We supply steering servos to builders of 1/10 scale racing cars, and newer chassis leave little room above the servo tray.
We need a low profile digital servo that fits the standard tray.

1. Tray: opening 41.5 x 20.5 mm, four screws on 49.5 x 10 mm, in holes of 4.5 mm. The output axis lies on the long centre line, 10 mm from one end of the opening.
2. Case height at most 30 mm, without shaft and horn. Mass at most 50 g.
3. Output: the 25-tooth, 5.8 mm spline with an M3 thread, so that customers' horns fit. Pack a one-armed horn with a 2 mm link hole 20 mm out, and a two-armed one.
4. At 7.4 V: 1.18 N m at stall for a second at a time, and 1,000 degrees a second unloaded.
5. Hold a 1.5 kg pull on a 20 mm arm continuously, in air of 35 °C.
6. Steer at least 50 degrees to each side on pulses of 800 to 2200 microseconds. Turning the wheels by hand must not take the output beyond the range it can measure.
7. Supply 6.0 to 7.4 V from the receiver, through the usual three-way plug at 2.54 mm pitch. Peak draw about 21 W; the contacts carry 3 A, and 5 A for seconds.
8. Play at the horn at most 1.5 degrees.
9. Track dust must stay out of the gears. Water protection is not needed. A workshop must be able to clean the gears without unsoldering anything.
10. 10,000 a year, at a works cost of 40 euros or less.
11. The maker is a small gear and moulding shop. Its finest hob is module 0.3, and it cannot grind or hone bores under 3 mm.

The designer's answer:

**Torque and speed from one small motor**

At stall, 1.18 N m on a 20 mm arm is 59 N at the link. The steady pull of 1.5 kg is 0.29 N m, and I size the heat path for 0.35. The output must turn at 1,000 degrees a second, or 167 rpm.

A coreless motor suits this better than an iron-cored one. Its 2 g rotor, taken as a tube of 6.55 mm radius, has about 8.6e-8 kg m² and reaches full speed in some 17 ms at 11.5 mN m. A solid iron rotor of 12 x 9 mm would need about 28 ms, nearly half the time of a 60 degree move. I take a stock motor of 16 x 15 mm with 2.95 mN m/A. Running free it turns at (7.4 - 0.5 x 1.33) / 0.00295 = 2,280 rad/s, or 21,800 rpm, so the ratio should be about 130.

Four spur stages give it: 21/8 x 40/14 x 41/11 x 42/9 = 130.4. If the train passes 0.8 of the torque, 4 A gives (4 - 0.1) x 2.95 x 130.4 x 0.8 = 1,200 N mm. The controller therefore holds the motor to 4 A. Motor, bridge and wires have 1.33 ohm and need 5.3 V for that, so a cold motor has the torque at 6 V too; at 102 °C they have 1.66 ohm and need 6.6 V.

**Fitting the train over the motor**

In a straight row the four centre distances add up to 30.6 mm. The output axis stands 9.8 mm from one end of a 41 mm case, which leaves 31.2 mm, so the motor's axis would be 0.6 mm from the far end. I fold the train back over the motor, with two gear pins beside the centre line.

A flat deck above the motor would be the simplest mould. It would lift the output gear and its bearings by 6.1 mm and make the case 33.3 mm high over the ring round its shaft, against the 30 allowed. Instead the motor stands upright in a boss that rises from a low deck, and the output gear runs beside the boss. The case is then 26.4 mm high, and 27.2 over the ring.

The boss can be 18.2 mm across inside the cover. Round the 16 mm can this leaves a wall of about 1 mm; a 17 mm can would leave about 0.5, which I do not trust to fill. Toward the end wall and toward the third gear only 0.5 mm or less would remain, so the boss is open there.

**Gears that this shop can cut**

The first three stages are module 0.3, the finest hob. The last is module 0.4 and 5.3 mm wide, because it carries 1,180 / 8.4 = 140 N. With a form factor of 0.3 that is 140 / (5.3 x 0.4 x 0.3) = 220 MPa in the output gear's teeth, well under the 500 MPa or so at which 7075 aluminium yields. The third gear's wheel is loaded most: 43 / (1.5 x 0.3 x 0.3) = 320 MPa. In long fatigue 7075 bears only about 160 MPa, so the wheels' life in stalls must be worked out. All the wheels are 7075, for low mass.

A pinion cut in one piece with its wheel would need room for the hob to run out. I turn the three pinions that carry wheels with one end thinner, hob them right through, press the thin end into the wheel and stake it. Their steel must be soft to stake and hard to mesh, so they are C10C, case-hardened 0.08 mm deep on the teeth, with the spigot left soft. Since the shop cannot grind their bores, they are reamed to 1.51 mm before hardening and run on ground pins of 1.485 mm.

The pins are hardened 420 stainless, pressed into the deck at the foot and held by brass bushes in the top cover. That second support is essential: held by the deck alone, the long pin would see about 2,200 MPa at stall. With the cover off, the servo may only run unloaded.

**Shaft, sensor and stops**

Two 6 x 10 x 2.5 mm ball bearings carry the output, the lower one on a post inside the gear, the upper one in the cover, 7.5 mm apart. The horn's 59 N acts 7.5 mm above the upper bearing. Added to the tooth load in the worst direction, it puts about 180 N on the lower bearing and 146 N on the upper, against a static rating near 210 N.

A potentiometer under the deck is turned directly by the output gear, so gear play does not falsify the reading. A magnetic sensor would wear less, but it needs a magnet and a second board under the shaft, and the cost aim decides against it. The potentiometer's split blade springs in its slot without play. It measures 220 degrees. A steel pin in the gear meets two shoulders in the cover 190 degrees apart, 5 degrees beyond the controller's widest travel on each side.

**Heat, case and wiring**

At 0.35 N m the motor takes 1.24 A and loses about 2.5 W. I estimate 20 K/W from case to air, so the can reaches 35 + 50 = 85 °C. The winding lies 8 K/W x 2.1 W = 17 K higher, at 102 °C, and bears 125. A nylon wall of 1.9 mm round 8 mm of the can has 0.0019 / (0.3 x 0.0004) = 16 K/W; it would add about 40 K and use up that reserve. So the middle of the case is milled aluminium, with heat-conducting paste in the 0.1 mm gap. At 85 °C this metal burns a finger at a touch, so the badge carries a yellow hot-surface sign, 11 mm wide, and the leaflet warns to let the servo cool before it is handled.

Milling the covers as well would cost machine time on every piece. At 10,000 a year moulds pay, and the deck, both covers and the horns are glass-filled nylon. Four 1.6 x 18 mm screws from below clamp the stack.

The board lies under the potentiometer, on ledges, held down by foam. Its bridge reports the motor current, and after 1.3 s of stall a timer lowers the limit. From 102 °C that is too late, at 30 K a second; a hot case must shorten it to 0.7 s. At a fixed 4 A the draw would touch 30 W for some milliseconds of a start, since the motor's voltage rises with its speed. So while the output turns, and for the first 20 ms of a start, the firmware holds the draw to 21 W; against an output that stands still for longer, the full 4 A stays. In a start the limit thus falls from 4 A at standstill to 2.9 A at 1,210 rad/s, and from there the supply's 7.4 V lets no more flow. Up to that speed the motor gives 9.6 mN m on average instead of 10.7, so its 8.6e-8 kg m² takes 10.8 ms instead of 9.7: a start grows by about 1 ms. Two wires go to the motor and three to the potentiometer, 20 to 27 mm long, so that they can be soldered with the board beside the case and then fold in. The 80 mm lead leaves through a rubber grommet trapped in the lower seam.

**Building and opening it**

Motor, pins, lower bearing and potentiometer go onto the deck, and the deck into the middle case. The soldered board goes into the bottom cover, and the housing comes down over it. Then follow the output gear, the third gear, the first, and the second, whose wheel lies over those of the first and third. The upper bearing is drawn on by a stud in the horn's thread, so that the lower bearing takes no force. The cover comes last. For cleaning, the horn comes off, four screws free the cover, and the second and first gears lift out. The third reaches under the upper bearing, so it comes out together with the output gear, which takes a pull of about 70 N off the lower bearing. No wire is touched.

**Check against the brief**

1. Tray: met in size. The body is 41 x 20 mm, the holes are on 49.5 x 10, and the axis is 10.05 mm from the opening's end. The lead's rubber boot stands 5.1 mm out, so that end goes in first, at a tilt; this is to be tried in a tray.
2. Height: met, 27.2 mm. Mass: met, 41 g.
3. Spline, thread and horns: met.
4. Stall torque: 1.2 N m by calculation, to be tested. A cold motor bears it for the full second, but one at 102 °C for only 0.7 s; that needs a motor of lower resistance. It needs grease with friction of 0.1 or less, and the current limit in the firmware. Speed: 1,000 degrees a second by the same sum, with no reserve; to be tested. A shortfall in either needs a stronger motor.
5. Steady pull: met by calculation; the case's 20 K/W is to be tested.
6. Travel: met, 62.5 degrees to each side. The stops lie inside the sensor's range; their strength against a hard turn by hand is to be tested.
7. Supply: met by calculation with a cold motor only. The draw is then 21 W at stall, which is 2.9 A at 7.4 V and 3.5 A at 6 V, and the firmware keeps a start to the same. The contacts bear both, since they carry 5 A for seconds. At 102 °C a stall draws 4² x 1.66 = 27 W; held to 21, it gives 1.06 N m. This needs a motor of lower resistance, or the buyer's word on which figure counts.
8. Play: to be tested. I estimate 0.9 degrees, of which the last mesh gives 0.06 mm on 8.4 mm radius, or 0.4. Centres 0.09 mm wide in every mesh add 0.65, which makes 1.55, so the deck must be held closer.
9. Dust: O-rings at the cover's rim and the shaft; to be tested. Cleaning without unsoldering: met.
10. Cost: not costed, so open until bought parts and machine time are priced. The moulded covers, stock motor and bearings, and potentiometer serve it.
11. Tooling: met. No hob is finer than 0.3, and no small bore is ground.

The weak spots are these. The moulded deck sets gear centres only to about 0.09 mm, which is why the teeth are cut thin. The first mesh has little overlap, a contact ratio near 1.2, the price of the 0.3 hob. At centres 0.09 mm wide it falls to 1.0, so the mould must be corrected to suit. Hardening may use up the play in the pinion bores, so the first lot must be gauged. Contact pressure in the last two meshes is estimated above 1,000 MPa at stall, and the aluminium wheels will wear first. 7075 begins to yield at about 900, so the last two wheels must become hardened steel, for which 9 g are free. At full stall torque the stop pin presses the nylon shoulder with 193 N on about 2.2 mm², or 87 MPa; that is for rare contact only, and warm nylon may yield at it, so a broader shoulder must be worked out.

design.py (build123d, millimetres) builds the pieces and their assembly, and ends with product, the parts list, where each made piece names the folder of its shop programs. Its other words: bodies: what moves as one, the first standing still; joins: how the copies of a body hold; joints: a tree, each at 0 in the pose drawn; lifts_off: kept on by its weight, or free to be pulled out; couples: gears, screws, belts and cables; cables: drawn only; order: each copy with the way it comes from, and how far; show: about six seconds of the product at work; set: formed after fitting; beside: lies by the product; in_place: wound, tied or threaded where it sits; yearly: how many are made in a year; spec: the ratings, loads, sizes and flows of such a product; drives: what moves each axis; tools: tool points with their payload. Part 1 of 2:

FILE: design.py
"""Low-profile coreless servo, 41 x 20 x 26.4, 130:1, opened for service."""
from math import acos, atan2, cos, degrees, dist, pi, radians, sin, tan
from typing import NamedTuple

from build123d import *


# Open, the top cover, case screws and horns lie beside the servo, and it runs only unloaded.
# Closed, the cover holds the pins and the upper bearing, squeezes both seals and gives the stops.
CLOSED = False

# ---- Case ----
CASE_W, CASE_L, CASE_R = 20, 41, 1.5
CASE_H = 26.4
SEAM_Z = 4.4  # bottom cover to middle case
MIDDLE_TOP = 13.5
SKIRT = 0.8  # wall round the two spigot joints
EDGE = 0.2  # chamfer on the seams
MOUTH = 0.3  # lead-in of seats, sockets and spigots
DRAFT, BORE_DRAFT = 1, 0.5
INSIDE_R = 0.3  # where the covers' walls meet their floors
PUSH = 0.02  # interference of the case spigots, a side
SCREW_X, SCREW_Y = 7.5, 18
SCREW_HOLE = 2
CORNERS = [(sx * SCREW_X, sy * SCREW_Y) for sx in (1, -1) for sy in (1, -1)]
CASE_SCREW = (1.6, 18)  # forms two diameters of thread in the top cover
SMALL_HOLE = 1.8  # clears a 1.6 screw

# ---- Bottom cover ----
FLOOR = 1
RECESS_R, RECESS_H = 2.2, 1.7  # corner recesses for the screw heads
SHELF_Z = 2.7  # roof of the recesses
COLUMN_R = 2
SPIGOT_H, SPIGOT_SIDE_GAP, SPIGOT_END_GAP = 0.8, 8, 9
MOTOR_ROOM_R = 8.7
LEDGE_X, LEDGE_W, LEDGE_YS, END_STOP_Y = 7.4, 1.2, (3.5, 13.5), -1.05

# ---- Middle case ----
BAY_W, BAY_Y0, BAY_Y1 = 16.8, -1.3, 18.9  # room for potentiometer and board
BAY_NECK_W, BAY_WIDE_Y0, BAY_WIDE_Y1, BAY_R = 10.4, 2.6, 15.8, 2.2
MOTOR_BORE = 16.2  # heat paste fills the gap round the can
REBATE_H, REBATE_R = SPIGOT_H, 1.6  # the screw columns bear on its floor

# ---- Gear deck ----
DECK_W, DECK_L, DECK_R = 18.3, 39.3, 1.4
DECK_TOP, PAD_TOP, BOSS_TOP = 14.4, 15.1, 20.5
BOSS_D = 18.2  # at its root
BOSS_EDGE, BOSS_BLEND = 0.3, 0.6
FLAT_Y, FLAT_DRAFT = -18.8, 2  # the boss's flat toward the end wall, at pad height
BROW_Y, BROW_Z = -17.9, 19.9  # slope over the window
WINDOW_W, WINDOW_TOP, WINDOW_Y = 7.4, 19.4, -17.3
INNER_WINDOW_W, INNER_WINDOW_Y = 3.4, -1.4
SCALLOP_R = 1.7
DECK_HOLE, DECK_HOLE_MOUTH = 1.8, 2.1  # narrower under the mouth, so that the corners fill
MOTOR_PAD_Y = -13.6
OUTPUT_PAD_X, OUTPUT_PAD_Y, OUTPUT_ROOM_R = 3.4, 13.8, 8.95
KEY_W, KEY_L = 1.1, 3.6
RIB_W, RIB_H = 0.8, 0.4
COLLAR_D, COLLAR_TOP, PINION_ROOM_D, PINION_ROOM_Z = 7, 17.5, 5.3, 14.8
WHEEL_ROOM_D, WHEEL_ROOM_Z = 7.1, 20
THRUST_D = 2.8
WEB_W, WEB_H = 1.2, 2.5  # ribs that take the bearing post's bending
PIN_BOSS_D, PIN_BOSS_Z = 3.2, 10.3
POST_HOLE, POST_SHOULDER_D, POST_H, POST_FOOT_D = 4, 7, 2.4, 6
POST_PRESS = 0.06  # in the lower bearing: 0.01 to 0.11 as moulded
SEAT_PLAY, NOSE_PLAY = 0.04, 0.02  # round the motor's can, and round its nose, which centres it
LIP_H, LIP_Y0, LIP_Y1, END_LIP_W = 1.2, 5, 13, 5
POT_BOSS_D, POT_PILOT = 3.4, 1.3
SEAL_BORE, SEAL_CORD, SEAL_GRIP = 35, 0.7, 0.05  # keeps grease in and dust out at the top cover; the case is not watertight

# ---- Top cover ----
COVER_Z = 14.05  # its rim squeezes the case seal by a fifth
SHOULDER_Z, SHOULDER_R = 24.8, 0.3
CROWN_W, CROWN_Y, CROWN_R = 18.4, -19.7, 0.4
STEP_Y, STEP_Z = -16.9, 25.7
RING_D, RING_TOP_D, RING_Z, RING_STEP = 12.1, 10.1, 27.2, 0.3
# Lugs: standard servo tray, 4 holes on 49.5 x 10.
LUG_L, LUG_Z, LUG_T, LUG_EDGE = 54.5, 17.1, 2.3, 0.15
LUG_STEP = 0.06  # the wall stands back above the lugs
LUG_PITCH, LUG_HOLE, LUG_SLOT = (10, 49.5), 4.5, 2.6
BADGE_W, BADGE_L, BADGE_R, BADGE_Y, BADGE_T, BADGE_PLAY = 14.5, 15, 1.5, -6.4, 0.2, 0.2
SIGN_W, SIGN_R, SIGN_T = 12, 0.5, 0.1  # hot-surface sign on the badge: the middle case reaches 85 C
SIGN_BAR_W, SIGN_BAR_H, SIGN_BAR_Y = 6.4, 0.8, -3.2
WAVE_W, WAVE_H, WAVE_Y, WAVE_SWING, WAVE_PITCH = 0.6, 2.6, -2.1, 0.25, 1.5
CEILING_Z, VAULT_Z, VAULT_W, VAULT_Y = 23.9, 25.2, 16.4, -16.2
COVER_BOSS_R, COVER_PILOT, COVER_PILOT_Z = 1.6, 1.35, 22.8  # the pilot is 0.84 to 0.8 of the screw where it grips
PILOT_MOUTH, PILOT_LEAD = 1.7, 0.7  # lead-in, one pitch deep
SEAT_D, SEAT_RIBS, SEAT_RIB_R = 11.8, 8, 0.5  # crush ribs centre the upper bearing
SEAT_CLEAR, SEAT_PRESS = 0.04, 0.06  # between the ribs, and over them
GLAND_D, GLAND_Z, GLAND_LEAD, SHAFT_HOLE = 7.1, 26.6, 30, 6.2  # squeezes the shaft ring by a sixth
STOP_X, STOP_W, STOP_Z, CRADLE = 5.25, 3.4, 20.8, 0.3  # each stop cradles the pin
BUSH_D, BUSH_BOSS_D, BUSH_PRESS = 2.8, 4.6, 0.03  # knurled
SHORT_BUSH, LONG_BUSH = 1.5, 3
CHEEK_Z, CHEEK_Y = 22.6, -0.6  # half boss that backs the long bush beside wheel A


# ---- Gear train ----
class Gear(NamedTuple):
    module: float
    teeth: int
    shift: float
    tip: float
    backlash: float  # off its teeth
    pressure: float = 20


# The meshes run free wherever the moulded deck sets their centres; with the pins' play the train has 0.9 degrees at the horn.
FAST_LASH, MIDDLE_LASH, LAST_LASH = 0.025, 0.025, 0.03
MOTOR_PINION = Gear(0.3, 8, 0.45, 3.2, FAST_LASH)
WHEEL_1 = Gear(0.3, 21, -0.45, 6.62, FAST_LASH)
PINION_1, WHEEL_A = Gear(0.3, 14, 0.15, 4.85, FAST_LASH), Gear(0.3, 40, -0.15, 12.5, FAST_LASH)
PINION_A, WHEEL_B = Gear(0.3, 11, 0.4, 4.05, MIDDLE_LASH), Gear(0.3, 41, 0, 12.9, MIDDLE_LASH)
PINION_B, OUTPUT = Gear(0.4, 9, 0.45, 4.6, LAST_LASH), Gear(0.4, 42, -0.45, 17.2, LAST_LASH)


def inv(angle):
    return tan(angle) - angle


def centres(a, b):
    """Working centre distance of two shifted spur gears."""
    alpha, teeth = radians(a.pressure), a.teeth + b.teeth
    goal, working = inv(alpha) + 2 * tan(alpha) * (a.shift + b.shift) / teeth, alpha
    for _ in range(8):
        working -= (inv(working) - goal) / tan(working) ** 2
    return a.module * teeth / 2 * cos(alpha) / cos(working)


def polar(origin, radius, angle):
    return (origin[0] + radius * cos(radians(angle)), origin[1] + radius * sin(radians(angle)))


def bearing_to(a, b):
    return degrees(atan2(b[1] - a[1], b[0] - a[0]))


def meshed(wheel, at, turn, pinion, pinion_at):
    """Angle at which the pinion's teeth stand in the gaps of the wheel."""
    way = bearing_to(at, pinion_at)
    return way + 180 + 180 / pinion.teeth + (way - turn) * wheel.teeth / pinion.teeth


AXIS_Y = 10.7
FOLD = 12.5  # shaft A stands off the centre line by this angle, seen from shaft B
AT_OUT, AT_MOTOR = (0, AXIS_Y), (0, -AXIS_Y)
AT_B = polar(AT_OUT, centres(OUTPUT, PINION_B), 270)
AT_A = polar(AT_B, centres(WHEEL_B, PINION_A), 270 + FOLD)
_a, _b, _c = centres(WHEEL_A, PINION_1), dist(AT_A, AT_MOTOR), centres(WHEEL_1, MOTOR_PINION)
AT_1 = polar(AT_A, _a, bearing_to(AT_A, AT_MOTOR) - degrees(acos((_a**2 + _b**2 - _c**2) / (2 * _a * _b))))
TRAVEL = 90  # the controller's limit to each side of neutral; pulses of 800 to 2200 microseconds use 62.5
OVERTRAVEL = 5  # from there to each stop
POSE = 30

GEAR_BORE, PIN_CHAMFER = 1.5, 0.15  # the bushes are reamed H7
PINION_BORE = 1.51  # reamed before hardening, with room for what the quench moves
PIN_PLAY = 0.015  # ground off the pins
SHORT_PIN, LONG_PIN, LONG_PIN_Z = 6.2, 14, 11.2  # the short pins stop on the motor's face, the long one on the floor of its socket
FOOT_PRESS, SHORT_FOOT, LONG_FOOT = 0.015, 1.7, 3.4  # the pins' knurled feet, at their mean size; the crests stand 0.1 larger
FLOAT, TOP_FLOAT, OUTPUT_FLOAT = 0.05, 0.1, 0.1  # end play under and over each compound gear, and of the output
PRESS = 0.03  # pinions in their wheels
STAKE = 0.15  # flare of the staked heads
SKIN_DEPTH, SKIN_HRC = 0.08, 58  # case of the staked pinions, as far as the shoulder that the wheel sits on
LEAD_IN = 0.1
WHEEL_1_Z, WHEEL_1_T, WHEEL_1_BORE = 20.3, 1.6, 3.8  # staked from below
WHEEL_A_Z, WHEEL_A_T, WHEEL_A_BORE = 22.6, 1, 3.2
WHEEL_B_Z, WHEEL_B_T, WHEEL_B_BORE = 20.8, 1.5, 3.8
TRAIN_TOP = WHEEL_A_Z + WHEEL_A_T
SHORT_BUSH_Z, LONG_BUSH_Z = TRAIN_TOP + TOP_FLOAT, WHEEL_B_Z + WHEEL_B_T + TOP_FLOAT
PINION_A_Z, PINION_B_Z = BOSS_TOP + FLOAT, PAD_TOP + FLOAT
MOTOR_PINION_Z, MOTOR_PINION_L, SHAFT_PRESS = 20, 2, 0.02  # pressed flush onto the shaft's knurled end

# ---- Output gear ----
OUT_Z, OUT_T = 15.2, 5.3
UPPER_BEARING_Z = 22.7
HUB_D = 7  # shoulder under the upper bearing
JOURNAL_D = 6.008  # m5 in the upper bearing
BEARING_SEAT_D = 9.994  # M7; it goes over the lower bearing with 70 N, a third of that bearing's static rating
SPLINE_TEETH, SPLINE_D, SPLINE_ROOT, SPLINE_LAND = 25, 5.8, 5.15, 0.1  # 25T servo spline
SPLINE_TOP, SPLINE_CHAMFER = 30.6, 0.5
GROOVE_D, GROOVE_Z, GROOVE_W, GROOVE_R = 5.1, 25.9, 1.4, 0.5  # holds the shaft ring, and lets the spline's broach run out
HORN_THREAD, HORN_THREAD_L, HORN_DRILL, HORN_DRILL_L, THREAD_MOUTH = 3, 6.5, 2.5, 8.5, 3.5
RELIEF_D, RELIEF_H = 8.8, 0.3  # clears the other ring of a bearing
SLOT_W, SLOT_L, SLOT_H, SLOT_Y = 2, 5.2, 2.3, -0.47  # off centre, so that the potentiometer's blade enters one way only
STOP_PIN_D, STOP_PIN_L, STOP_PIN_IN, STOP_PIN_R = 2, 4.4, 2.4, 6.1  # stands on the floor of its hole
BEARING_BORE, BEARING_D, BEARING_W = 6, 10, 2.5  # MR106, open
INNER_RING_D, OUTER_RING_BORE, BALL_D, BALLS = 7.2, 8.9, 1.2, 10
SHAFT_RING_BORE, SHAFT_RING_CORD = 5, 1.2

# ---- Coreless motor ----
MOTOR_D = 16  # the stock size under 17, which leaves the boss a wall that fills
MOTOR_FACE_Z = 18.5
MOTOR_L, MOTOR_SHAFT_D, NOSE_D, NOSE_H = 15, 1, 4, 1  # size 1615
MOTOR_SCREW_R, MOTOR_SCREW_ANGLE = 5.7, -39
MOTOR_SCREW_D, MOTOR_SCREW_L, MOTOR_SCREW_HEAD, MOTOR_THREAD_L = 1.6, 4, 3, 2.5
MOTOR_SCREWS = [polar((0, 0), MOTOR_SCREW_R, MOTOR_SCREW_ANGLE + a) for a in (0, 180)]
CAN_T, FRONT_T, CAP_T, MAGNET_D, COIL_D, COIL_T = 0.8, 2.6, 2, 11.8, 14, 0.9
TAG_X, TAG_Y, TAG_H = 1.2, 5.5, 1  # solder tags

# ---- Potentiometer, board, lead ----
POT_Z, POT_W, POT_L, POT_H = 10.6, 9.8, 11, 4
POT_EAR_X, POT_EAR_W, POT_EAR_T, POT_SCREW = 6.6, 3.2, 0.8, (1.6, 4)
POT_BUSH_H, POT_SHAFT_D, POT_PIN_PITCH, POT_PIN_Z, POT_PIN_L = 5, 3, 1.6, -2.5, 1
BLADE_SQUEEZE, BLADE_SLIT, BLADE_SLIT_L, BLADE_LEAD = 0.06, 0.5, 3, 0.35  # the shaft's split end springs in the slot
BOARD_W, BOARD_Y0, BOARD_Y1, BOARD_R = 16.4, -0.9, 15.8, 0.8
TONGUE_W, TONGUE_Y, BOARD_T, BOARD_Z = 9, 17.8, 0.8, 3
LEAD_PAD_Y, LEAD_PAD_PITCH, MOTOR_PAD_AT = 15.4, 2.2, (5, 0.45)
POT_PAD_X, POT_PAD_Y, POT_PAD_PITCH = 6.85, 11, 1.35
PAD_W, PAD_T, PAD_R = 7, 4, 1  # foam, squeezed to 2.8
FILM_W, FILM_H, FILM_T, FILM_Z = 6, 7, 0.2, 3.1
WIRE_D = 1.2  # 26 AWG
MOTOR_WIRE_D, POT_WIRE_D, WIRE_BEND = 0.9, 0.6, 3.1  # 26 and 32 AWG, thin-walled; bends in diameters
FLANGE_W, FLANGE_H, FLANGE_T, INNER_FLANGE_T = 6.5, 3.9, 1.3, 0.8
NECK_W, NECK_H, NECK_SQUEEZE = 5.4, 2.8, 0.4  # the seam squeezes the neck onto the wires
BOOT_L, BOOT_ROOT, BOOT_TIP = 3.8, (5.8, 3.3), (5, 2.5)
PLUG_W, PLUG_T, PLUG_L, PLUG_PITCH = 7.8, 2.6, 14, 2.54  # JR receiver plug
PLUG_AT = (-14.3, 0.5)

# ---- Horns ----
HORN_HUB_D, HORN_H, HORN_T, HORN_SOCKET, HORN_TIP_D = 9, 5.2, 2.4, 3.2, 5
HORN_HOLE, HORN_SCREW_HOLE, HORN_SCREW = 2, 3.2, (3, 8)
HORN_GRIP = 0.02  # the socket pushes onto the 25T spline, so much tight a side
WASHER_D, WASHER_T = 7, 0.5
SINGLE_HOLES, DOUBLE_HOLES = (12, 16, 20), (8, 12, 16)

# ---- Where the loose pieces lie ----
BESIDE_Y, HORN_X = -71, 33


def level(z):
    return Plane.XY.offset(z)


def root_d(gear):
    return gear.module * (gear.teeth - 2.5 + 2 * gear.shift)


def teeth(gear):
    """Section of an involute gear, with a tooth on +x."""
    alpha, pitch = radians(gear.pressure), gear.module * gear.teeth / 2
    base, root, tip = pitch * cos(alpha), root_d(gear) / 2, gear.tip / 2
    thick = gear.module * (pi / 2 + 2 * gear.shift * tan(alpha)) - gear.backlash
    half = lambda r: degrees(thick / (2 * pitch) + inv(alpha) - inv(acos(min(base / r, 1))))
    low, step = max(base, root), 360 / gear.teeth
    spot = lambda r, angle: polar((0, 0), r, angle)
    with BuildSketch(mode=Mode.PRIVATE) as section:
        with BuildLine():
            for a in (k * step for k in range(gear.teeth)):
                for side in (-1, 1):
                    ThreePointArc(*[spot(r, a + side * half(r)) for r in (low, (low + tip) / 2, tip)])
                    if low > root:
                        Line(spot(root, a + side * half(low)), spot(low, a + side * half(low)))
                ThreePointArc(spot(tip, a - half(tip)), spot(tip, a), spot(tip, a + half(tip)))
                ThreePointArc(spot(root, a + half(low)), spot(root, a + step / 2), spot(root, a + step - half(low)))
        make_face()
    return section.sketch


def serrations(grip=0):
    """Corners of the spline's section, with a tooth on +x."""
    step, tip, root = 360 / SPLINE_TEETH, SPLINE_D / 2 - grip, SPLINE_ROOT / 2 - grip
    top, foot = degrees(SPLINE_LAND / 2 / tip), step / 2
    return [polar((0, 0), r, k * step + a) for k in range(SPLINE_TEETH) for r, a in ((tip, -top), (tip, top), (root, foot))]


def turned(points):
    """Half section (radius, height) to revolve about z."""
    with BuildSketch(Plane.XZ, mode=Mode.PRIVATE) as section:
        with BuildLine():
            Polyline(points, close=True)
        make_face()
    return section.sketch


def disc(at, d, z):
    with BuildSketch(level(z), mode=Mode.PRIVATE) as section:
        with Locations(at):
            Circle(d / 2)
    return section.sketch


def funnel(at, d, z, way, lead=MOUTH, angle=45):
    """Lead-in of a bore that runs from z upward (way 1) or downward (way -1)."""
    with BuildPart(mode=Mode.PRIVATE) as cone:
        with Locations(Plane((*at, z), z_dir=(0, 0, way))):
            Cone(d / 2 + lead, d / 2 - 0.05, (lead + 0.05) / tan(radians(angle)), align=(Align.CENTER, Align.CENTER, Align.MIN))
    return cone.part


def panel(x0, x1, y0, y1, z, r=0):
    with BuildSketch(level(z), mode=Mode.PRIVATE) as section:
        with Locations(((x0 + x1) / 2, (y0 + y1) / 2)):
            RectangleRounded(abs(x1 - x0), abs(y1 - y0), r) if r else Rectangle(abs(x1 - x0), abs(y1 - y0))
    return section.sketch


def outline(z, inset=0, r=CASE_R):
    return panel(inset - CASE_W / 2, CASE_W / 2 - inset, inset - CASE_L / 2, CASE_L / 2 - inset, z, r)


def corner_patch(corner, r, z):
    """From a radius round a case screw out past the corner of the case."""
    x, y = corner
    sx, sy = x / SCREW_X, y / SCREW_Y
    return panel(x - sx * r, x + sx * 8, y - sy * r, y + sy * 8, z, r)


def bay():
    """Outline of the electronics bay of the middle case."""
    w, n = BAY_W / 2, BAY_NECK_W / 2
    with BuildSketch(mode=Mode.PRIVATE) as section:
        add(panel(-w, w, BAY_WIDE_Y0, BAY_WIDE_Y1, 0, BAY_R))
        add(panel(-n, n, BAY_Y0, BAY_Y1, 0, BAY_R))
        fillet([v for v in section.vertices() if abs(abs(v.X) - n) < 0.01 and BAY_WIDE_Y0 - 0.01 < v.Y < BAY_WIDE_Y1 + 0.01], 0.8)
    return section.sketch


def crown(width, y0, z):
    """Raised deck of the top cover: round about the output, square at the motor end."""
    with BuildSketch(level(z), mode=Mode.PRIVATE) as section:
        with BuildLine():
            Polyline((-width / 2, AXIS_Y), (-width / 2, y0), (width / 2, y0), (width / 2, AXIS_Y))
            ThreePointArc((width / 2, AXIS_Y), (0, AXIS_Y + width / 2), (-width / 2, AXIS_Y))
        make_face()
        fillet(section.vertices().group_by(Axis.Y)[0], 1)
    return section.sketch


# ---------------------------------------------------------------- case


def make_bottom_cover():
    top, w = SEAM_Z + SPIGOT_H, BAY_W / 2
    with BuildPart() as room:
        extrude(panel(-w, w, -BAY_Y1, BAY_Y1, top, 1), FLOOR - top, taper=DRAFT)
        fillet(room.edges().group_by(Axis.Z)[0], INSIDE_R)
        for corner in CORNERS:
            extrude(corner_patch(corner, RECESS_R + 1, SHELF_Z), -SHELF_Z, taper=-DRAFT, mode=Mode.SUBTRACT)
            extrude(corner_patch(corner, COLUMN_R, top), -top, taper=-DRAFT, mode=Mode.SUBTRACT)
        extrude(disc(AT_MOTOR, 2 * MOTOR_ROOM_R, top), SHELF_Z - top, taper=DRAFT)
        for side in (1, -1):  # ledges under the board, and its end stops
            for y in LEDGE_YS:
                extrude(panel(side * LEDGE_X, side * CASE_W / 2, y - LEDGE_W / 2, y + LEDGE_W / 2, BOARD_Z), -BOARD_Z, taper=-DRAFT, mode=Mode.SUBTRACT)
            extrude(panel(side * LEDGE_X, side * CASE_W / 2, END_STOP_Y - LEDGE_W, END_STOP_Y, SEAM_Z), -SEAM_Z, taper=-DRAFT, mode=Mode.SUBTRACT)
    with BuildPart() as cover:
        extrude(outline(SEAM_Z), -SEAM_Z, taper=DRAFT)
        chamfer(cover.edges().group_by(Axis.Z)[0] + cover.edges().group_by(Axis.Z)[-1], EDGE)
        extrude(outline(SEAM_Z, SKIRT - PUSH, REBATE_R), SPIGOT_H)
        chamfer(cover.edges().group_by(Axis.Z)[-1], MOUTH)
        # The spigot stops where the motor leaves it no wall.
        extrude(panel(-CASE_W, CASE_W, -AXIS_Y - SPIGOT_SIDE_GAP / 2, -AXIS_Y + SPIGOT_SIDE_GAP / 2, SEAM_Z), SPIGOT_H, mode=Mode.SUBTRACT)
        extrude(panel(-SPIGOT_END_GAP / 2, SPIGOT_END_GAP / 2, -CASE_L, -AXIS_Y, SEAM_Z), SPIGOT_H, mode=Mode.SUBTRACT)
        add(room.part, mode=Mode.SUBTRACT)
        for corner in CORNERS:
            extrude(corner_patch(corner, RECESS_R, RECESS_H), -RECESS_H, taper=-DRAFT, mode=Mode.SUBTRACT)
            extrude(disc(corner, SMALL_HOLE, RECESS_H), top, taper=-BORE_DRAFT, mode=Mode.SUBTRACT)
        extrude(panel(-NECK_W / 2, NECK_W / 2, BAY_Y1 - 1, CASE_L, SEAM_Z - NECK_H / 2), NECK_H, taper=-DRAFT, mode=Mode.SUBTRACT)
    return cover.part


def make_middle_case():
    height = MIDDLE_TOP - SEAM_Z
    with BuildPart() as case:
        extrude(outline(0), height)
        chamfer(case.edges().group_by(Axis.Z)[0] + case.edges().group_by(Axis.Z)[-1], EDGE)
        extrude(bay(), height, mode=Mode.SUBTRACT)
        extrude(disc(AT_MOTOR, MOTOR_BORE, 0), height, mode=Mode.SUBTRACT)
        add(funnel(AT_MOTOR, MOTOR_BORE, height, -1), mode=Mode.SUBTRACT)
        extrude(outline(0, SKIRT, REBATE_R), REBATE_H, mode=Mode.SUBTRACT)
        extrude(panel(-NECK_W / 2, NECK_W / 2, BAY_Y1 - 1, CASE_L, 0), NECK_H / 2, mode=Mode.SUBTRACT)
        with Locations(*CORNERS):
            Hole(SCREW_HOLE / 2)
    return case.part


def motor_seat():
    """The room in the deck's boss; it breaks out toward the end wall and toward pinion B."""
    depth = MIDDLE_TOP - MOTOR_FACE_Z
    with BuildPart(mode=Mode.PRIVATE) as seat:
        extrude(disc(AT_MOTOR, MOTOR_D + SEAT_PLAY, MOTOR_FACE_Z), depth, taper=-BORE_DRAFT)
        extrude(panel(-WINDOW_W / 2, WINDOW_W / 2, FLAT_Y - 0.05, -AXIS_Y, MOTOR_FACE_Z), depth, taper=-BORE_DRAFT)
        extrude(panel(-WINDOW_W / 2, WINDOW_W / 2, FLAT_Y - 0.05, WINDOW_Y, MOTOR_FACE_Z), WINDOW_TOP - MOTOR_FACE_Z, taper=BORE_DRAFT)
        extrude(panel(-INNER_WINDOW_W / 2, INNER_WINDOW_W / 2, -AXIS_Y, INNER_WINDOW_Y, MOTOR_FACE_Z), depth, taper=-BORE_DRAFT)
        add(funnel(AT_MOTOR, NOSE_D + NOSE_PLAY, MOTOR_FACE_Z, 1))
    return seat.part


def make_gear_deck():
    w, l = DECK_W / 2, DECK_L / 2
    pad_h, boss_h = PAD_TOP - MIDDLE_TOP, BOSS_TOP - MIDDLE_TOP
    with BuildPart() as boss:
        root, tip = BOSS_D / 2, BOSS_D / 2 - (BOSS_TOP - DECK_TOP) * tan(radians(BORE_DRAFT))
        with BuildSketch(Plane.XZ.offset(AXIS_Y)) as section:
            Polygon((0, MIDDLE_TOP), (root + 1, MIDDLE_TOP), (root + 1, DECK_TOP), (root, DECK_TOP), (tip, BOSS_TOP), (0, BOSS_TOP), align=None)
            fillet(section.vertices().sort_by_distance((root, DECK_TOP))[0], BOSS_BLEND)
            chamfer(section.vertices().sort_by_distance((tip, BOSS_TOP))[0], BOSS_EDGE)
        revolve(axis=Axis((*AT_MOTOR, 0), (0, 0, 1)))
        extrude(panel(-w, w, -l, l, MIDDLE_TOP), boss_h + 1, taper=BORE_DRAFT, mode=Mode.INTERSECT)
        with BuildSketch(Plane.YZ):
            Polygon((BROW_Y, BOSS_TOP), (-l, BOSS_TOP), (-l, BROW_Z), (FLAT_Y, BROW_Z), align=None)
        extrude(amount=w, both=True, mode=Mode.SUBTRACT)
        flat = panel(-w, w, -CASE_L, FLAT_Y, PAD_TOP)
        extrude(flat, boss_h, taper=-FLAT_DRAFT, mode=Mode.SUBTRACT)
        extrude(flat, -pad_h, mode=Mode.SUBTRACT)
        for corner in CORNERS[1::2]:  # scallops for the cover's screw bosses
            extrude(disc(corner, 2 * SCALLOP_R, PAD_TOP), boss_h, taper=-BORE_DRAFT, mode=Mode.SUBTRACT)
        extrude(disc(AT_B, COLLAR_D, MIDDLE_TOP), COLLAR_TOP - MIDDLE_TOP, taper=DRAFT)
        extrude(disc(AT_OUT, 2 * OUTPUT_ROOM_R, MIDDLE_TOP), boss_h, taper=-DRAFT, mode=Mode.SUBTRACT)
        extrude(disc(AT_B, PINION_ROOM_D, PINION_ROOM_Z), boss_h, taper=-BORE_DRAFT, mode=Mode.SUBTRACT)
    with BuildPart() as pads:
        extrude(panel(-w, w, -l, l, MIDDLE_TOP, DECK_R), pad_h, taper=BORE_DRAFT)
        fillet(pads.edges().group_by(Axis.Z)[-1], EDGE)
        with BuildSketch(level(DECK_TOP)):  # the floor between the corner pads and the side keys
            add(panel(-CASE_W, CASE_W, MOTOR_PAD_Y, OUTPUT_PAD_Y, 0))
            add(panel(-OUTPUT_PAD_X, OUTPUT_PAD_X, AXIS_Y, CASE_L, 0))
            add(disc(AT_OUT, 2 * OUTPUT_ROOM_R, 0))
            for side in (1, -1):
                add(panel(side * (w - KEY_W), side * CASE_W, AT_B[1] - KEY_L / 2, AT_B[1] + KEY_L / 2, 0), mode=Mode.SUBTRACT)
        extrude(amount=pad_h, mode=Mode.SUBTRACT)
    with BuildPart() as deck:
        add([pads.part, boss.part])
        extrude(panel(KEY_W / 2 - w, w - KEY_W / 2, AT_B[1] - RIB_W / 2, AT_B[1] + RIB_W / 2, DECK_TOP), RIB_H)
        # Post for the lower bearing, and thrust pad of gear B
        extrude(disc(AT_OUT, POST_SHOULDER_D, DECK_TOP), OUT_Z - DECK_TOP)
        extrude(disc(AT_OUT, BEARING_BORE + POST_PRESS, OUT_Z), POST_H)
        chamfer(deck.edges().filter_by(GeomType.CIRCLE).filter_by(lambda e: abs(2 * e.radius - BEARING_BORE - POST_PRESS) < 0.01).sort_by(Axis.Z)[-1], MOUTH)
        extrude(disc(AT_B, THRUST_D, DECK_TOP), PAD_TOP - DECK_TOP)
        # Underside: lips into the middle case, seats for the potentiometer, socket of pin B
        for side in (1, -1):
            extrude(panel(side * (BAY_W / 2 - SKIRT), side * (BAY_W / 2 + PUSH), LIP_Y0, LIP_Y1, MIDDLE_TOP), -LIP_H)
        extrude(panel(-END_LIP_W / 2, END_LIP_W / 2, BAY_Y1 - SKIRT, BAY_Y1, MIDDLE_TOP), -LIP_H)
        lips = deck.edges().filter_by(GeomType.LINE).filter_by_position(Axis.Z, MIDDLE_TOP - LIP_H - 0.01, MIDDLE_TOP - LIP_H + 0.01)
        chamfer([lips.sort_by(Axis.X)[0], lips.sort_by(Axis.X)[-1], lips.sort_by(Axis.Y)[-1]], MOUTH)
        for side in (1, -1):
            extrude(disc((side * POT_EAR_X, AXIS_Y), POT_BOSS_D, MIDDLE_TOP), POT_Z - MIDDLE_TOP, taper=DRAFT)
        extrude(disc(AT_OUT, POST_FOOT_D, MIDDLE_TOP), POT_Z - MIDDLE_TOP, taper=DRAFT)
        extrude(disc(AT_B, PIN_BOSS_D, MIDDLE_TOP), PIN_BOSS_Z - MIDDLE_TOP, taper=DRAFT)
        extrude(panel(SKIRT / 2 - BAY_W / 2, BAY_W / 2 - SKIRT / 2, AXIS_Y - WEB_W / 2, AXIS_Y + WEB_W / 2, MIDDLE_TOP), -WEB_H, taper=BORE_DRAFT)
        extrude(panel(-WEB_W / 2, WEB_W / 2, AT_B[1], BAY_Y1 - SKIRT / 2, MIDDLE_TOP), -WEB_H, taper=BORE_DRAFT)
        # Motor seat and its two windows
        add(motor_seat(), mode=Mode.SUBTRACT)
        extrude(disc(AT_MOTOR, NOSE_D + NOSE_PLAY, MOTOR_FACE_Z), boss_h, taper=-BORE_DRAFT, mode=Mode.SUBTRACT)
        # Pocket and thrust pad of gear 1
        extrude(disc(AT_1, WHEEL_ROOM_D, WHEEL_ROOM_Z), boss_h, mode=Mode.SUBTRACT)
        extrude(disc(AT_1, THRUST_D, WHEEL_ROOM_Z), WHEEL_1_Z - FLOAT - WHEEL_ROOM_Z)
        # Holes; those of the pins stand in one half of the mould with the post and the seat of the motor's nose
        for at, floor, top in ((AT_1, MOTOR_FACE_Z, WHEEL_1_Z - FLOAT), (AT_A, MOTOR_FACE_Z, BOSS_TOP), (AT_B, LONG_PIN_Z, PAD_TOP)):
            extrude(disc(at, GEAR_BORE, floor), top - floor, mode=Mode.SUBTRACT)
            add(funnel(at, GEAR_BORE, top, -1, EDGE), mode=Mode.SUBTRACT)
        extrude(disc(AT_OUT, POST_HOLE, OUT_Z + BEARING_W), -boss_h - 1, taper=-BORE_DRAFT, mode=Mode.SUBTRACT)
        for side in (1, -1):
            extrude(disc((side * POT_EAR_X, AXIS_Y), POT_PILOT, POT_Z), PAD_TOP - POT_Z, mode=Mode.SUBTRACT)
        for corner in CORNERS:
            extrude(disc(corner, DECK_HOLE, PAD_TOP), -pad_h, mode=Mode.SUBTRACT)
            add(funnel(corner, DECK_HOLE, PAD_TOP, -1, (DECK_HOLE_MOUTH - DECK_HOLE) / 2, 20), mode=Mode.SUBTRACT)
        with Locations(*[(x, y - AXIS_Y, BOSS_TOP) for x, y in MOTOR_SCREWS]):
            CounterSinkHole(SMALL_HOLE / 2, MOTOR_SCREW_HEAD / 2, BOSS_TOP - MOTOR_FACE_Z, 90)
    return deck.part


def make_top_cover():
    sockets = [(AT_1, CEILING_Z, SHORT_BUSH_Z + SHORT_BUSH), (AT_A, CEILING_Z, SHORT_BUSH_Z + SHORT_BUSH), (AT_B, CHEEK_Z, LONG_BUSH_Z + LONG_BUSH)]
    seat_top = UPPER_BEARING_Z + BEARING_W + OUTPUT_FLOAT
    with BuildPart() as raised:
        extrude(crown(CROWN_W, CROWN_Y, SHOULDER_Z), CASE_H - SHOULDER_Z, taper=DRAFT)
        fillet(raised.edges().group_by(Axis.Z)[-1], CROWN_R)
        extrude(panel(-CASE_W, CASE_W, -CASE_L, STEP_Y, STEP_Z), CASE_H, mode=Mode.SUBTRACT)
        with BuildSketch(level(CASE_H)):
            with Locations((0, BADGE_Y)):
                RectangleRounded(BADGE_W + BADGE_PLAY, BADGE_L + BADGE_PLAY, BADGE_R)
        extrude(amount=-BADGE_T, mode=Mode.SUBTRACT)
        with Locations((*AT_OUT, CASE_H)):
            Cylinder(RING_D / 2, RING_STEP, align=(Align.CENTER, Align.CENTER, Align.MIN))
        with Locations((*AT_OUT, CASE_H + RING_STEP)):
            Cone(RING_D / 2 - RING_STEP, RING_TOP_D / 2, RING_Z - CASE_H - RING_STEP, align=(Align.CENTER, Align.CENTER, Align.MIN))
    with BuildPart() as lugs:
        extrude(panel(-CASE_W / 2, CASE_W / 2, -LUG_L / 2, LUG_L / 2, LUG_Z, CASE_R), LUG_T, taper=BORE_DRAFT)
        chamfer(lugs.edges().group_by(Axis.Z)[-1], LUG_EDGE)
        with BuildSketch(level(LUG_Z)):
            with GridLocations(*LUG_PITCH, 2, 2):
                Circle(LUG_HOLE / 2)
            with GridLocations(LUG_PITCH[0], LUG_L, 2, 2):
                Rectangle(LUG_SLOT, LUG_L - LUG_PITCH[1])
        extrude(amount=LUG_T, mode=Mode.SUBTRACT)
    with BuildPart() as room:
        extrude(outline(COVER_Z, SKIRT, DECK_R - 0.2), CEILING_Z - COVER_Z, taper=BORE_DRAFT)
        fillet(room.edges().group_by(Axis.Z)[-1], INSIDE_R)
        extrude(outline(COVER_Z, SKIRT - MOUTH, DECK_R - 0.2 + MOUTH), MOUTH + 0.1, taper=45)
        extrude(crown(VAULT_W, VAULT_Y, CEILING_Z), VAULT_Z - CEILING_Z, taper=DRAFT)
        fillet(room.edges().group_by(Axis.Z)[-1], INSIDE_R)
        for corner in CORNERS:  # screw bosses, which bear on the deck's pads
            extrude(corner_patch(corner, COVER_BOSS_R, PAD_TOP), VAULT_Z - PAD_TOP, taper=-BORE_DRAFT, mode=Mode.SUBTRACT)
        extrude(disc(AT_OUT, SEAT_D, UPPER_BEARING_Z), BEARING_W, taper=-DRAFT, mode=Mode.SUBTRACT)
        for side in (1, -1):  # shoulders that the stop pin meets
            seat = polar(AT_OUT, STOP_PIN_R, 90 - side * (TRAVEL + OVERTRAVEL))
            y = seat[1] - STOP_PIN_D / 2 + CRADLE
            extrude(panel(side * STOP_X, side * CASE_W / 2, y - STOP_W, y, STOP_Z), VAULT_Z - STOP_Z, taper=-BORE_DRAFT, mode=Mode.SUBTRACT)
            extrude(disc(seat, STOP_PIN_D, UPPER_BEARING_Z), STOP_Z - UPPER_BEARING_Z, taper=-BORE_DRAFT)
        for at, _, _ in sockets:
            extrude(disc(at, BUSH_BOSS_D, CEILING_Z), VAULT_Z - CEILING_Z, taper=-DRAFT, mode=Mode.SUBTRACT)
        with BuildSketch(level(CHEEK_Z)):
            add(disc(AT_B, BUSH_BOSS_D, 0))
            add(panel(-CASE_W, CASE_W, -CASE_L, AT_B[1] + CHEEK_Y, 0), mode=Mode.SUBTRACT)
        extrude(amount=CEILING_Z - CHEEK_Z, mode=Mode.SUBTRACT)
    with BuildPart() as cover:
        extrude(outline(LUG_Z, LUG_STEP, CASE_R - LUG_STEP), SHOULDER_Z - LUG_Z, taper=BORE_DRAFT)
        fillet(cover.edges().group_by(Axis.Z)[-1], SHOULDER_R)
        extrude(outline(LUG_Z), LUG_T, taper=BORE_DRAFT)
        extrude(outline(LUG_Z), COVER_Z - LUG_Z, taper=BORE_DRAFT)
        add([lugs.part, raised.part])
        add(room.part, mode=Mode.SUBTRACT)
        for at, mouth, floor in sockets:
            extrude(disc(at, BUSH_D - BUSH_PRESS, floor), CHEEK_Z - floor, mode=Mode.SUBTRACT)
            add(funnel(at, BUSH_D - BUSH_PRESS, mouth, 1), mode=Mode.SUBTRACT)
        for corner in CORNERS:
            extrude(disc(corner, COVER_PILOT, PAD_TOP), COVER_PILOT_Z - PAD_TOP, taper=BORE_DRAFT, mode=Mode.SUBTRACT)
            lead = (PILOT_MOUTH - COVER_PILOT) / 2
            add(funnel(corner, COVER_PILOT, PAD_TOP, 1, lead, degrees(atan2(lead, PILOT_LEAD))), mode=Mode.SUBTRACT)
        # Bearing seat with its crush ribs
        with BuildSketch(level(UPPER_BEARING_Z)):
            with Locations(AT_OUT):
                Circle((BEARING_D + SEAT_CLEAR) / 2)
                with PolarLocations((BEARING_D - SEAT_PRESS) / 2 + SEAT_RIB_R, SEAT_RIBS, 180 / SEAT_RIBS):
                    Circle(SEAT_RIB_R, mode=Mode.SUBTRACT)
        extrude(amount=seat_top - UPPER_BEARING_Z, mode=Mode.SUBTRACT)
        add(funnel(AT_OUT, BEARING_D - SEAT_PRESS, UPPER_BEARING_Z, 1, MOUTH + (SEAT_CLEAR + SEAT_PRESS) / 2, GLAND_LEAD), mode=Mode.SUBTRACT)
        # Relief over the inner ring, gland of the shaft ring, shaft hole
        for d, z in ((RELIEF_D, seat_top + 0.1), (GLAND_D, GLAND_Z), (SHAFT_HOLE, RING_Z)):
            extrude(disc(AT_OUT, d, UPPER_BEARING_Z), z - UPPER_BEARING_Z, mode=Mode.SUBTRACT)
        add(funnel(AT_OUT, GLAND_D, seat_top + 0.1, 1, MOUTH, GLAND_LEAD), mode=Mode.SUBTRACT)
    return cover.part


def make_badge():
    with BuildPart() as badge:
        with BuildSketch():
            RectangleRounded(BADGE_W, BADGE_L, BADGE_R)
        extrude(amount=BADGE_T)
    return badge.part


def make_hot_sign():
    """Yellow triangle; a bar under three waves is cut out of it, and the dark badge shows through."""
    high = SIGN_W * 3**0.5 / 2
    wave = [(WAVE_SWING * sin(pi * k / 4), WAVE_Y + WAVE_H * k / 8) for k in range(9)]
    with BuildPart() as sign:
        with BuildSketch() as section:
            Polygon((-SIGN_W / 2, -high / 2), (SIGN_W / 2, -high / 2), (0, high / 2), align=None)
            fillet(section.vertices(), SIGN_R)
            with Locations((0, SIGN_BAR_Y)):
                Rectangle(SIGN_BAR_W, SIGN_BAR_H, mode=Mode.SUBTRACT)
            for at in (-WAVE_PITCH, 0, WAVE_PITCH):
                right = [(at + x + WAVE_W / 2, y) for x, y in wave]
                left = [(at + x - WAVE_W / 2, y) for x, y in reversed(wave)]
                Polygon(*right, *left, align=None, mode=Mode.SUBTRACT)
        extrude(amount=SIGN_T)
    return sign.part


def bush(length):
    with BuildPart() as part:
        Cylinder(BUSH_D / 2, length, align=(Align.CENTER, Align.CENTER, Align.MIN))
        chamfer(part.edges().sort_by(Axis.Z)[-1], LEAD_IN)
        with Locations(Location((0, 0, 0), (180, 0, 0))):
            CounterSinkHole(GEAR_BORE / 2, GEAR_BORE / 2 + EDGE, length, 90)
    return part.part


def make_short_bush():
    return bush(SHORT_BUSH)


def make_long_bush():
    return bush(LONG_BUSH)


def wire_way():
    with BuildSketch(mode=Mode.PRIVATE) as section:
        with GridLocations(WIRE_D, 1, 3, 1):
            Circle(WIRE_D / 2 + 0.05)
    return section.sketch


def make_grommet():
    """Along y; y = 0 is the outside of the end wall."""
    wall = CASE_L / 2 - BAY_Y1
    across = lambda y: Plane.XZ.offset(-y)
    with BuildPart() as grommet:
        for y, length, w, h, r in ((0, FLANGE_T, FLANGE_W, FLANGE_H, 0.4), (-wall, wall, NECK_W, NECK_H + NECK_SQUEEZE, 0.2), (-wall - INNER_FLANGE_T, INNER_FLANGE_T, FLANGE_W, FLANGE_H, 0.4)):
            with BuildSketch(across(y)):
                RectangleRounded(w, h, r)
            extrude(amount=-length)
        chamfer(grommet.edges().group_by(Axis.Y)[-1], 0.25)
        for y, (w, h) in ((FLANGE_T, BOOT_ROOT), (FLANGE_T + BOOT_L, BOOT_TIP)):
            with BuildSketch(across(y)):
                RectangleRounded(w, h, 1.1)
        loft()
        with BuildSketch(across(0)):
            add(wire_way())
        extrude(amount=2 * BOOT_L, both=True, mode=Mode.SUBTRACT)
    return grommet.part


# ---------------------------------------------------------------- gears


def wheel(gear, thick, bore, mouth):
    with BuildPart() as part:
        extrude(teeth(gear), thick)
        with Locations((0, 0, thick)):
            CounterSinkHole(bore / 2, bore / 2 + mouth, thick, 90)
    return part.part


def make_first_wheel():
    return wheel(WHEEL_1, WHEEL_1_T, WHEEL_1_BORE, STAKE + PRESS / 2)


def make_wheel_a():
    return wheel(WHEEL_A, WHEEL_A_T, WHEEL_A_BORE, STAKE + PRESS / 2)


def make_wheel_b():
    return wheel(WHEEL_B, WHEEL_B_T, WHEEL_B_BORE, STAKE + PRESS / 2)


def make_motor_pinion():
    with BuildPart() as part:
        extrude(teeth(MOTOR_PINION), MOTOR_PINION_L)
        with Locations(Location((0, 0, 0), (180, 0, 0))):
            CounterSinkHole(MOTOR_SHAFT_D / 2, MOTOR_SHAFT_D / 2 + LEAD_IN, MOTOR_PINION_L, 90)
    return part.part


def staked_pinion(gear, face, thick, bore, flare=STAKE, proud=0):
    """The teeth run on, turned down, through the wheel, and are spread into its countersink."""
    r, top = (bore + PRESS) / 2, face + thick + proud
    head = [(r, top - flare), (r + flare, top)] if flare else [(r, top)]
    with BuildPart() as part:
        extrude(teeth(gear), top)
        revolve(turned([(0, 0), (gear.tip, 0), (gear.tip, face), (r, face), *head, (0, top)]), Axis.Z, mode=Mode.INTERSECT)
        with Locations(Location((0, 0, top)), Location((0, 0, 0), (180, 0, 0))):
            CounterSinkHole(PINION_BORE / 2, GEAR_BORE / 2 + EDGE, top, 90)
    return part.part


STAKED_1 = (PINION_1, TRAIN_TOP - WHEEL_1_Z - WHEEL_1_T, WHEEL_1_T, WHEEL_1_BORE)
STAKED_A = (PINION_A, WHEEL_A_Z - PINION_A_Z, WHEEL_A_T, WHEEL_A_BORE)
STAKED_B = (PINION_B, WHEEL_B_Z - PINION_B_Z, WHEEL_B_T, WHEEL_B_BORE)


def make_small_gear():
    return staked_pinion(*STAKED_1)


def make_pinion_a():
    return staked_pinion(*STAKED_A)


def make_pinion_b():
    return staked_pinion(*STAKED_B)


def pin(d, length, foot):
    """For a hole of d; hardened and ground, but for its knurled foot."""
    r, knurl = (d - PIN_PLAY) / 2, (d + FOOT_PRESS) / 2
    with BuildPart() as part:
        revolve(turned([(0, 0), (knurl, 0), (knurl, foot), (r, foot), (r, length), (0, length)]), Axis.Z)
        rims = part.edges().filter_by(GeomType.CIRCLE).sort_by(Axis.Z)
        chamfer([rims[0], rims[-1]], PIN_CHAMFER)
    return part.part


SHORT, LONG, STOP = (GEAR_BORE, SHORT_PIN, SHORT_FOOT), (GEAR_BORE, LONG_PIN, LONG_FOOT), (STOP_PIN_D, STOP_PIN_L, STOP_PIN_IN)


def make_short_pin():
    return pin(*SHORT)


def make_long_pin():
    return pin(*LONG)


def make_stop_pin():
    return pin(*STOP)


def make_output_gear():
    """z = 0 is the gear's underside; at neutral the stop pin stands on +y."""
    seat, neck, top = (z - OUT_Z for z in (UPPER_BEARING_Z, GROOVE_Z, SPLINE_TOP))
    tip, roof = SPLINE_D / 2, BEARING_W + RELIEF_H
    with BuildPart() as spline:
        with BuildSketch(level(neck)):
            Polygon(*serrations(), align=None)
        extrude(amount=top - neck)
        revolve(turned([(0, neck), (tip + 0.1, neck), (tip + 0.1, top - SPLINE_CHAMFER - 0.1), (tip - SPLINE_CHAMFER, top), (0, top)]), Axis.Z, mode=Mode.INTERSECT)
    with BuildPart() as gear:
        extrude(teeth(OUTPUT), OUT_T)
        r = JOURNAL_D / 2
        revolve(turned([(0, OUT_T), (HUB_D / 2, OUT_T), (HUB_D / 2, seat), (r, seat), (r, neck), (0, neck)]), Axis.Z)
        add(spline.part)
        with BuildSketch(Plane.XZ):
            with Locations((GROOVE_D / 2 + GROOVE_R, neck)):
                SlotOverall(GROOVE_W, 2 * GROOVE_R, rotation=90)
        revolve(axis=Axis.Z, mode=Mode.SUBTRACT)
        r = BEARING_SEAT_D / 2
        revolve(turned([(0, 0), (r + MOUTH, 0), (r, MOUTH), (r, BEARING_W), (RELIEF_D / 2, BEARING_W), (RELIEF_D / 2, roof), (0, roof)]), Axis.Z, mode=Mode.SUBTRACT)
        with BuildSketch(level(roof)):
            with Locations((0, SLOT_Y)):
                SlotOverall(SLOT_L, SLOT_W)
        extrude(amount=SLOT_H, mode=Mode.SUBTRACT)
        chamfer(gear.faces().filter_by(Plane.XY).filter_by_position(Axis.Z, roof - 0.01, roof + 0.01)[0].inner_wires()[0].edges(), MOUTH)
        with Locations((0, 0, top)):
            CounterSinkHole(HORN_THREAD / 2, THREAD_MOUTH / 2, HORN_THREAD_L, 90)
            Hole(HORN_DRILL / 2, HORN_DRILL_L)
        with Locations((0, STOP_PIN_R, OUT_T)):
            Hole(STOP_PIN_D / 2, STOP_PIN_IN)
    return gear.part


def horn(holes, sides):
    """Lies on its outer face, the spline socket upward."""
    with BuildPart() as part:
        with BuildSketch():
            for side in sides:
                reach, lean = side * holes[-1], (HORN_HUB_D - HORN_TIP_D) / 2 / holes[-1]
                edge = lambda x, d, up: (x + side * d / 2 * lean, up * d / 2 * (1 - lean**2) ** 0.5)
                with BuildLine():
                    Polyline(edge(reach, HORN_TIP_D, 1), edge(0, HORN_HUB_D, 1), edge(0, HORN_HUB_D, -1), edge(reach, HORN_TIP_D, -1))
                    ThreePointArc(edge(reach, HORN_TIP_D, -1), (reach + side * HORN_TIP_D / 2, 0), edge(reach, HORN_TIP_D, 1))
                make_face()
            Circle(HORN_HUB_D / 2)
        extrude(amount=HORN_T)
        extrude(disc((0, 0), HORN_HUB_D - 0.6, HORN_T), HORN_H - HORN_T, taper=DRAFT)
        with BuildSketch(level(HORN_H)):
            Polygon(*serrations(HORN_GRIP), align=None)
        extrude(amount=-HORN_SOCKET, mode=Mode.SUBTRACT)
        add(funnel((0, 0), SPLINE_ROOT - 2 * HORN_GRIP, HORN_H, -1, (SPLINE_D - SPLINE_ROOT) / 2 + EDGE), mode=Mode.SUBTRACT)
        Hole(HORN_SCREW_HOLE / 2)
        with Locations(*[(side * x, 0) for side in sides for x in holes]):
            Hole(HORN_HOLE / 2)
    return part.part


def make_single_horn():
    return horn(SINGLE_HOLES, (1,))


def make_double_horn():
    return horn(DOUBLE_HOLES, (1, -1))


# ---------------------------------------------------------------- electrics


def board_outline():
    w, t = BOARD_W / 2, TONGUE_W / 2
    with BuildSketch(mode=Mode.PRIVATE) as section:
        Polygon((-w, BOARD_Y0), (w, BOARD_Y0), (w, BOARD_Y1), (t, BOARD_Y1), (t, TONGUE_Y), (-t, TONGUE_Y), (-t, BOARD_Y1), (-w, BOARD_Y1), align=None)
        fillet(section.vertices(), BOARD_R)
    return section.sketch


def make_control_board():
    with BuildPart() as board:
        extrude(board_outline(), BOARD_T)
    return board.part


def make_foam_pad():
    with BuildPart() as pad:
        with BuildSketch():
            RectangleRounded(PAD_W, PAD_W, PAD_R)
        extrude(amount=PAD_T)
    return pad.part


def make_insulating_film():
    with BuildPart() as film:
        with BuildSketch():
            RectangleRounded(FILM_W, FILM_H, PAD_R)
        extrude(amount=FILM_T)
    return film.part

# ---------------------------------------------------------------- bought pieces


def make_motor_can():
    """Can, front plate, inner magnet and brush cap; z = 0 is the face."""
    r, bore, back = MOTOR_D / 2, MOTOR_SHAFT_D / 2 + 0.02, CAP_T - MOTOR_L
    with BuildPart() as can:
        revolve(turned([(bore, NOSE_H), (NOSE_D / 2, NOSE_H), (NOSE_D / 2, 0), (r, 0), (r, -MOTOR_L), (0, -MOTOR_L), (0, back - 1), (2.5, back - 1), (2.5, back),
                        (r - CAN_T, back), (r - CAN_T, -FRONT_T), (MAGNET_D / 2, -FRONT_T), (MAGNET_D / 2, back + 1.6), (bore, back + 1.6)]), Axis.Z)
        fillet(can.edges().filter_by(GeomType.CIRCLE).filter_by(lambda e: abs(e.radius - r) < 0.01), 0.4)
        with Locations(*MOTOR_SCREWS):
            Hole(MOTOR_SCREW_D / 2, MOTOR_THREAD_L)
        with Locations(*[(side * TAG_X, TAG_Y, -MOTOR_L - TAG_H / 2) for side in (1, -1)]):
            Box(1.2, 0.3, TAG_H)
    return can.part


def make_motor_rotor():
    """Shaft, commutator, carrier disc and tubular winding."""
    r, back, top = COIL_D / 2, CAP_T - MOTOR_L, MOTOR_PINION_Z + MOTOR_PINION_L - MOTOR_FACE_Z
    shaft, knurl, foot = MOTOR_SHAFT_D / 2, (MOTOR_SHAFT_D + SHAFT_PRESS) / 2, top - MOTOR_PINION_L
    with BuildPart() as rotor:
        revolve(turned([(0, top), (knurl - LEAD_IN, top), (knurl, top - LEAD_IN), (knurl, foot), (shaft, foot), (shaft, back + 1.5), (1.5, back + 1.5), (1.5, back + 1.1),
                        (r - COIL_T, back + 1.1), (r - COIL_T, -FRONT_T - 0.4), (r, -FRONT_T - 0.4), (r, back + 0.3), (1.2, back + 0.3), (1.2, back - 0.9), (0, back - 0.9)]), Axis.Z)
    return rotor.part


def make_heat_paste():
    """As it lies between the can and the middle case."""
    with BuildPart() as paste:
        with BuildSketch():
            Circle(MOTOR_BORE / 2)
            Circle(MOTOR_D / 2, mode=Mode.SUBTRACT)
        extrude(amount=MIDDLE_TOP - MOUTH - SEAM_Z - REBATE_H)
    return paste.part


def make_pot_body():
    """z = 0 is the face that seats on the deck."""
    with BuildPart() as pot:
        extrude(panel(-POT_W / 2, POT_W / 2, -POT_L / 2, POT_L / 2, 0, 1), -POT_H)
        with BuildSketch():
            SlotCenterToCenter(2 * POT_EAR_X, POT_EAR_W)
            with GridLocations(2 * POT_EAR_X, 1, 2, 1):
                Circle(SMALL_HOLE / 2, mode=Mode.SUBTRACT)
        extrude(amount=-POT_EAR_T)
        extrude(disc((0, 0), POST_HOLE, 0), POT_BUSH_H)
        extrude(disc((0, 0), POT_SHAFT_D + 0.05, POT_BUSH_H), -POT_BUSH_H - 1, mode=Mode.SUBTRACT)
        extrude(disc((0, 0), POT_W - 2, -1), 2.2 - POT_H, mode=Mode.SUBTRACT)
        with Locations(*[(k * POT_PIN_PITCH, -(POT_L + POT_PIN_L) / 2, POT_PIN_Z) for k in (-1, 0, 1)]):
            Box(0.7, POT_PIN_L, 0.3)
    return pot.part


def make_pot_shaft():
    """Moulded, with one flat; the slit lets the blade spring against both flanks of the slot."""
    foot = OUT_Z + BEARING_W + RELIEF_H - POT_Z - 0.2
    top, flat = foot + SLOT_H, SLOT_W + BLADE_SQUEEZE - POT_SHAFT_D / 2
    with BuildPart() as shaft:
        extrude(disc((0, 0), POT_W - 2.6, -1.05), 2.3 - POT_H)
        extrude(disc((0, 0), POT_SHAFT_D, -1.05), top + 1.05)
        extrude(panel(-POT_SHAFT_D, POT_SHAFT_D, flat, POT_SHAFT_D, foot), SLOT_H, mode=Mode.SUBTRACT)
        chamfer(shaft.faces().sort_by(Axis.Z)[-1].edges(), BLADE_LEAD)
        extrude(panel(-POT_SHAFT_D, POT_SHAFT_D, SLOT_Y - BLADE_SLIT / 2, SLOT_Y + BLADE_SLIT / 2, top), -BLADE_SLIT_L, mode=Mode.SUBTRACT)
    return shaft.part


def make_inner_ring():
    """Inner ring with balls and ribbon cage."""
    race = (INNER_RING_D + OUTER_RING_BORE) / 4
    with BuildPart() as ring:
        revolve(turned([(BEARING_BORE / 2, 0), (INNER_RING_D / 2, 0), (INNER_RING_D / 2, BEARING_W), (BEARING_BORE / 2, BEARING_W)]), Axis.Z)
        chamfer(ring.edges().filter_by(GeomType.CIRCLE).filter_by(lambda e: e.radius < BEARING_BORE / 2 + 0.01), LEAD_IN)
        revolve(turned([(race - 0.2, BEARING_W / 2 - 0.3), (race + 0.2, BEARING_W / 2 - 0.3), (race + 0.2, BEARING_W / 2 + 0.3), (race - 0.2, BEARING_W / 2 + 0.3)]), Axis.Z)
        with Locations((0, 0, BEARING_W / 2)):
            with PolarLocations(race, BALLS, 180 / BALLS):
                Sphere(BALL_D / 2)
    return ring.part


def make_outer_ring():
    with BuildPart() as ring:
        revolve(turned([(OUTER_RING_BORE / 2, 0), (BEARING_D / 2, 0), (BEARING_D / 2, BEARING_W), (OUTER_RING_BORE / 2, BEARING_W)]), Axis.Z)
        chamfer(ring.edges().filter_by(GeomType.CIRCLE).filter_by(lambda e: e.radius > BEARING_D / 2 - 0.01), LEAD_IN)
        with Locations((0, 0, BEARING_W / 2)):
            Torus((INNER_RING_D + OUTER_RING_BORE) / 4, BALL_D / 2 + 0.02, mode=Mode.SUBTRACT)
    return ring.part


def make_shaft_ring():
    with BuildPart() as ring:
        Torus((SHAFT_RING_BORE + SHAFT_RING_CORD) / 2, SHAFT_RING_CORD / 2)
    return ring.part


def make_case_seal():
    """An O-ring, stretched round the deck."""
    with BuildPart() as seal:
        with BuildSketch(mode=Mode.PRIVATE) as way:
            grown = SEAL_CORD - SEAL_GRIP
            RectangleRounded(DECK_W + grown, DECK_L + grown, DECK_R + grown / 2)
        path = way.sketch.wire()
        with BuildSketch(Plane(path @ 0, z_dir=path % 0)):
            Circle(SEAL_CORD / 2)
        sweep(path=path)
    return seal.part


def make_spring_washer():
    with BuildPart() as washer:
        extrude(disc((0, 0), WASHER_D, 0), WASHER_T)
        Hole(HORN_SCREW_HOLE / 2)
    return washer.part


def cross_recess(z, span, depth):
    with BuildPart(mode=Mode.PRIVATE) as recess:
        with BuildSketch(level(z)):
            Rectangle(span, span / 4)
            Rectangle(span / 4, span)
        extrude(amount=-depth)
        revolve(turned([(0, z), (span / 2 + 0.1, z), (span / 4, z - depth), (0, z - depth)]), Axis.Z, mode=Mode.INTERSECT)
    return recess.part


def pan_screw(d, length, head, high, point):
    with BuildPart() as screw:
        revolve(turned([(0, -length), (d / 2 - point * 0.4, -length), (d / 2, point - length), (d / 2, 0), (head / 2, 0), (head / 2, high), (0, high)]), Axis.Z)
        fillet(screw.edges().sort_by(Axis.Z)[-1], high / 2)
        add(cross_recess(high, head / 2, high * 0.7), mode=Mode.SUBTRACT)
    return screw.part


def tapping_screw(d, length):
    return pan_screw(d, length, 1.9 * d, 0.83 * d, 0.8 * d)


def make_motor_screw():
    """ISO 7046 countersunk screw; z = 0 is the top of the head's cone, under its thin rim."""
    r, head = MOTOR_SCREW_D / 2, MOTOR_SCREW_HEAD / 2
    with BuildPart() as screw:
        revolve(turned([(0, -MOTOR_SCREW_L), (r - 0.2, -MOTOR_SCREW_L), (r, 0.2 - MOTOR_SCREW_L), (r, r - head), (head, 0), (head, 0.1), (0, 0.1)]), Axis.Z)
        add(cross_recess(0.1, 1.8, 0.8), mode=Mode.SUBTRACT)
    return screw.part


def make_plug():
    """The wires enter at y = 0; two chamfers key it."""
    with BuildPart() as plug:
        extrude(panel(-PLUG_W / 2, PLUG_W / 2, -PLUG_L, 0, 0), PLUG_T)
        chamfer(plug.edges().filter_by(Axis.Y).group_by(Axis.Z)[0], 0.7)
        for x in (-PLUG_PITCH, 0, PLUG_PITCH):
            with Locations((x, -PLUG_L, PLUG_T / 2)):
                Box(0.9, 12, 0.9, mode=Mode.SUBTRACT)
            with Locations((x, -PLUG_L / 2, PLUG_T)):
                Box(1.5, 3, 1, mode=Mode.SUBTRACT)
    return plug.part


# ---------------------------------------------------------------- assembly

TURN_B, TURN_A = 3, 2  # where the wheels' teeth stand
TURN_1 = meshed(WHEEL_A, AT_A, TURN_A, PINION_1, AT_1)
TURN_MOTOR = meshed(WHEEL_1, AT_1, TURN_1, MOTOR_PINION, AT_MOTOR)
SHAFT_RING_Z = UPPER_BEARING_Z + BEARING_W + SHAFT_RING_CORD / 2
BOARD_TOP = BOARD_Z + BOARD_T
HORN_TOP = SPLINE_TOP + HORN_H - HORN_SOCKET
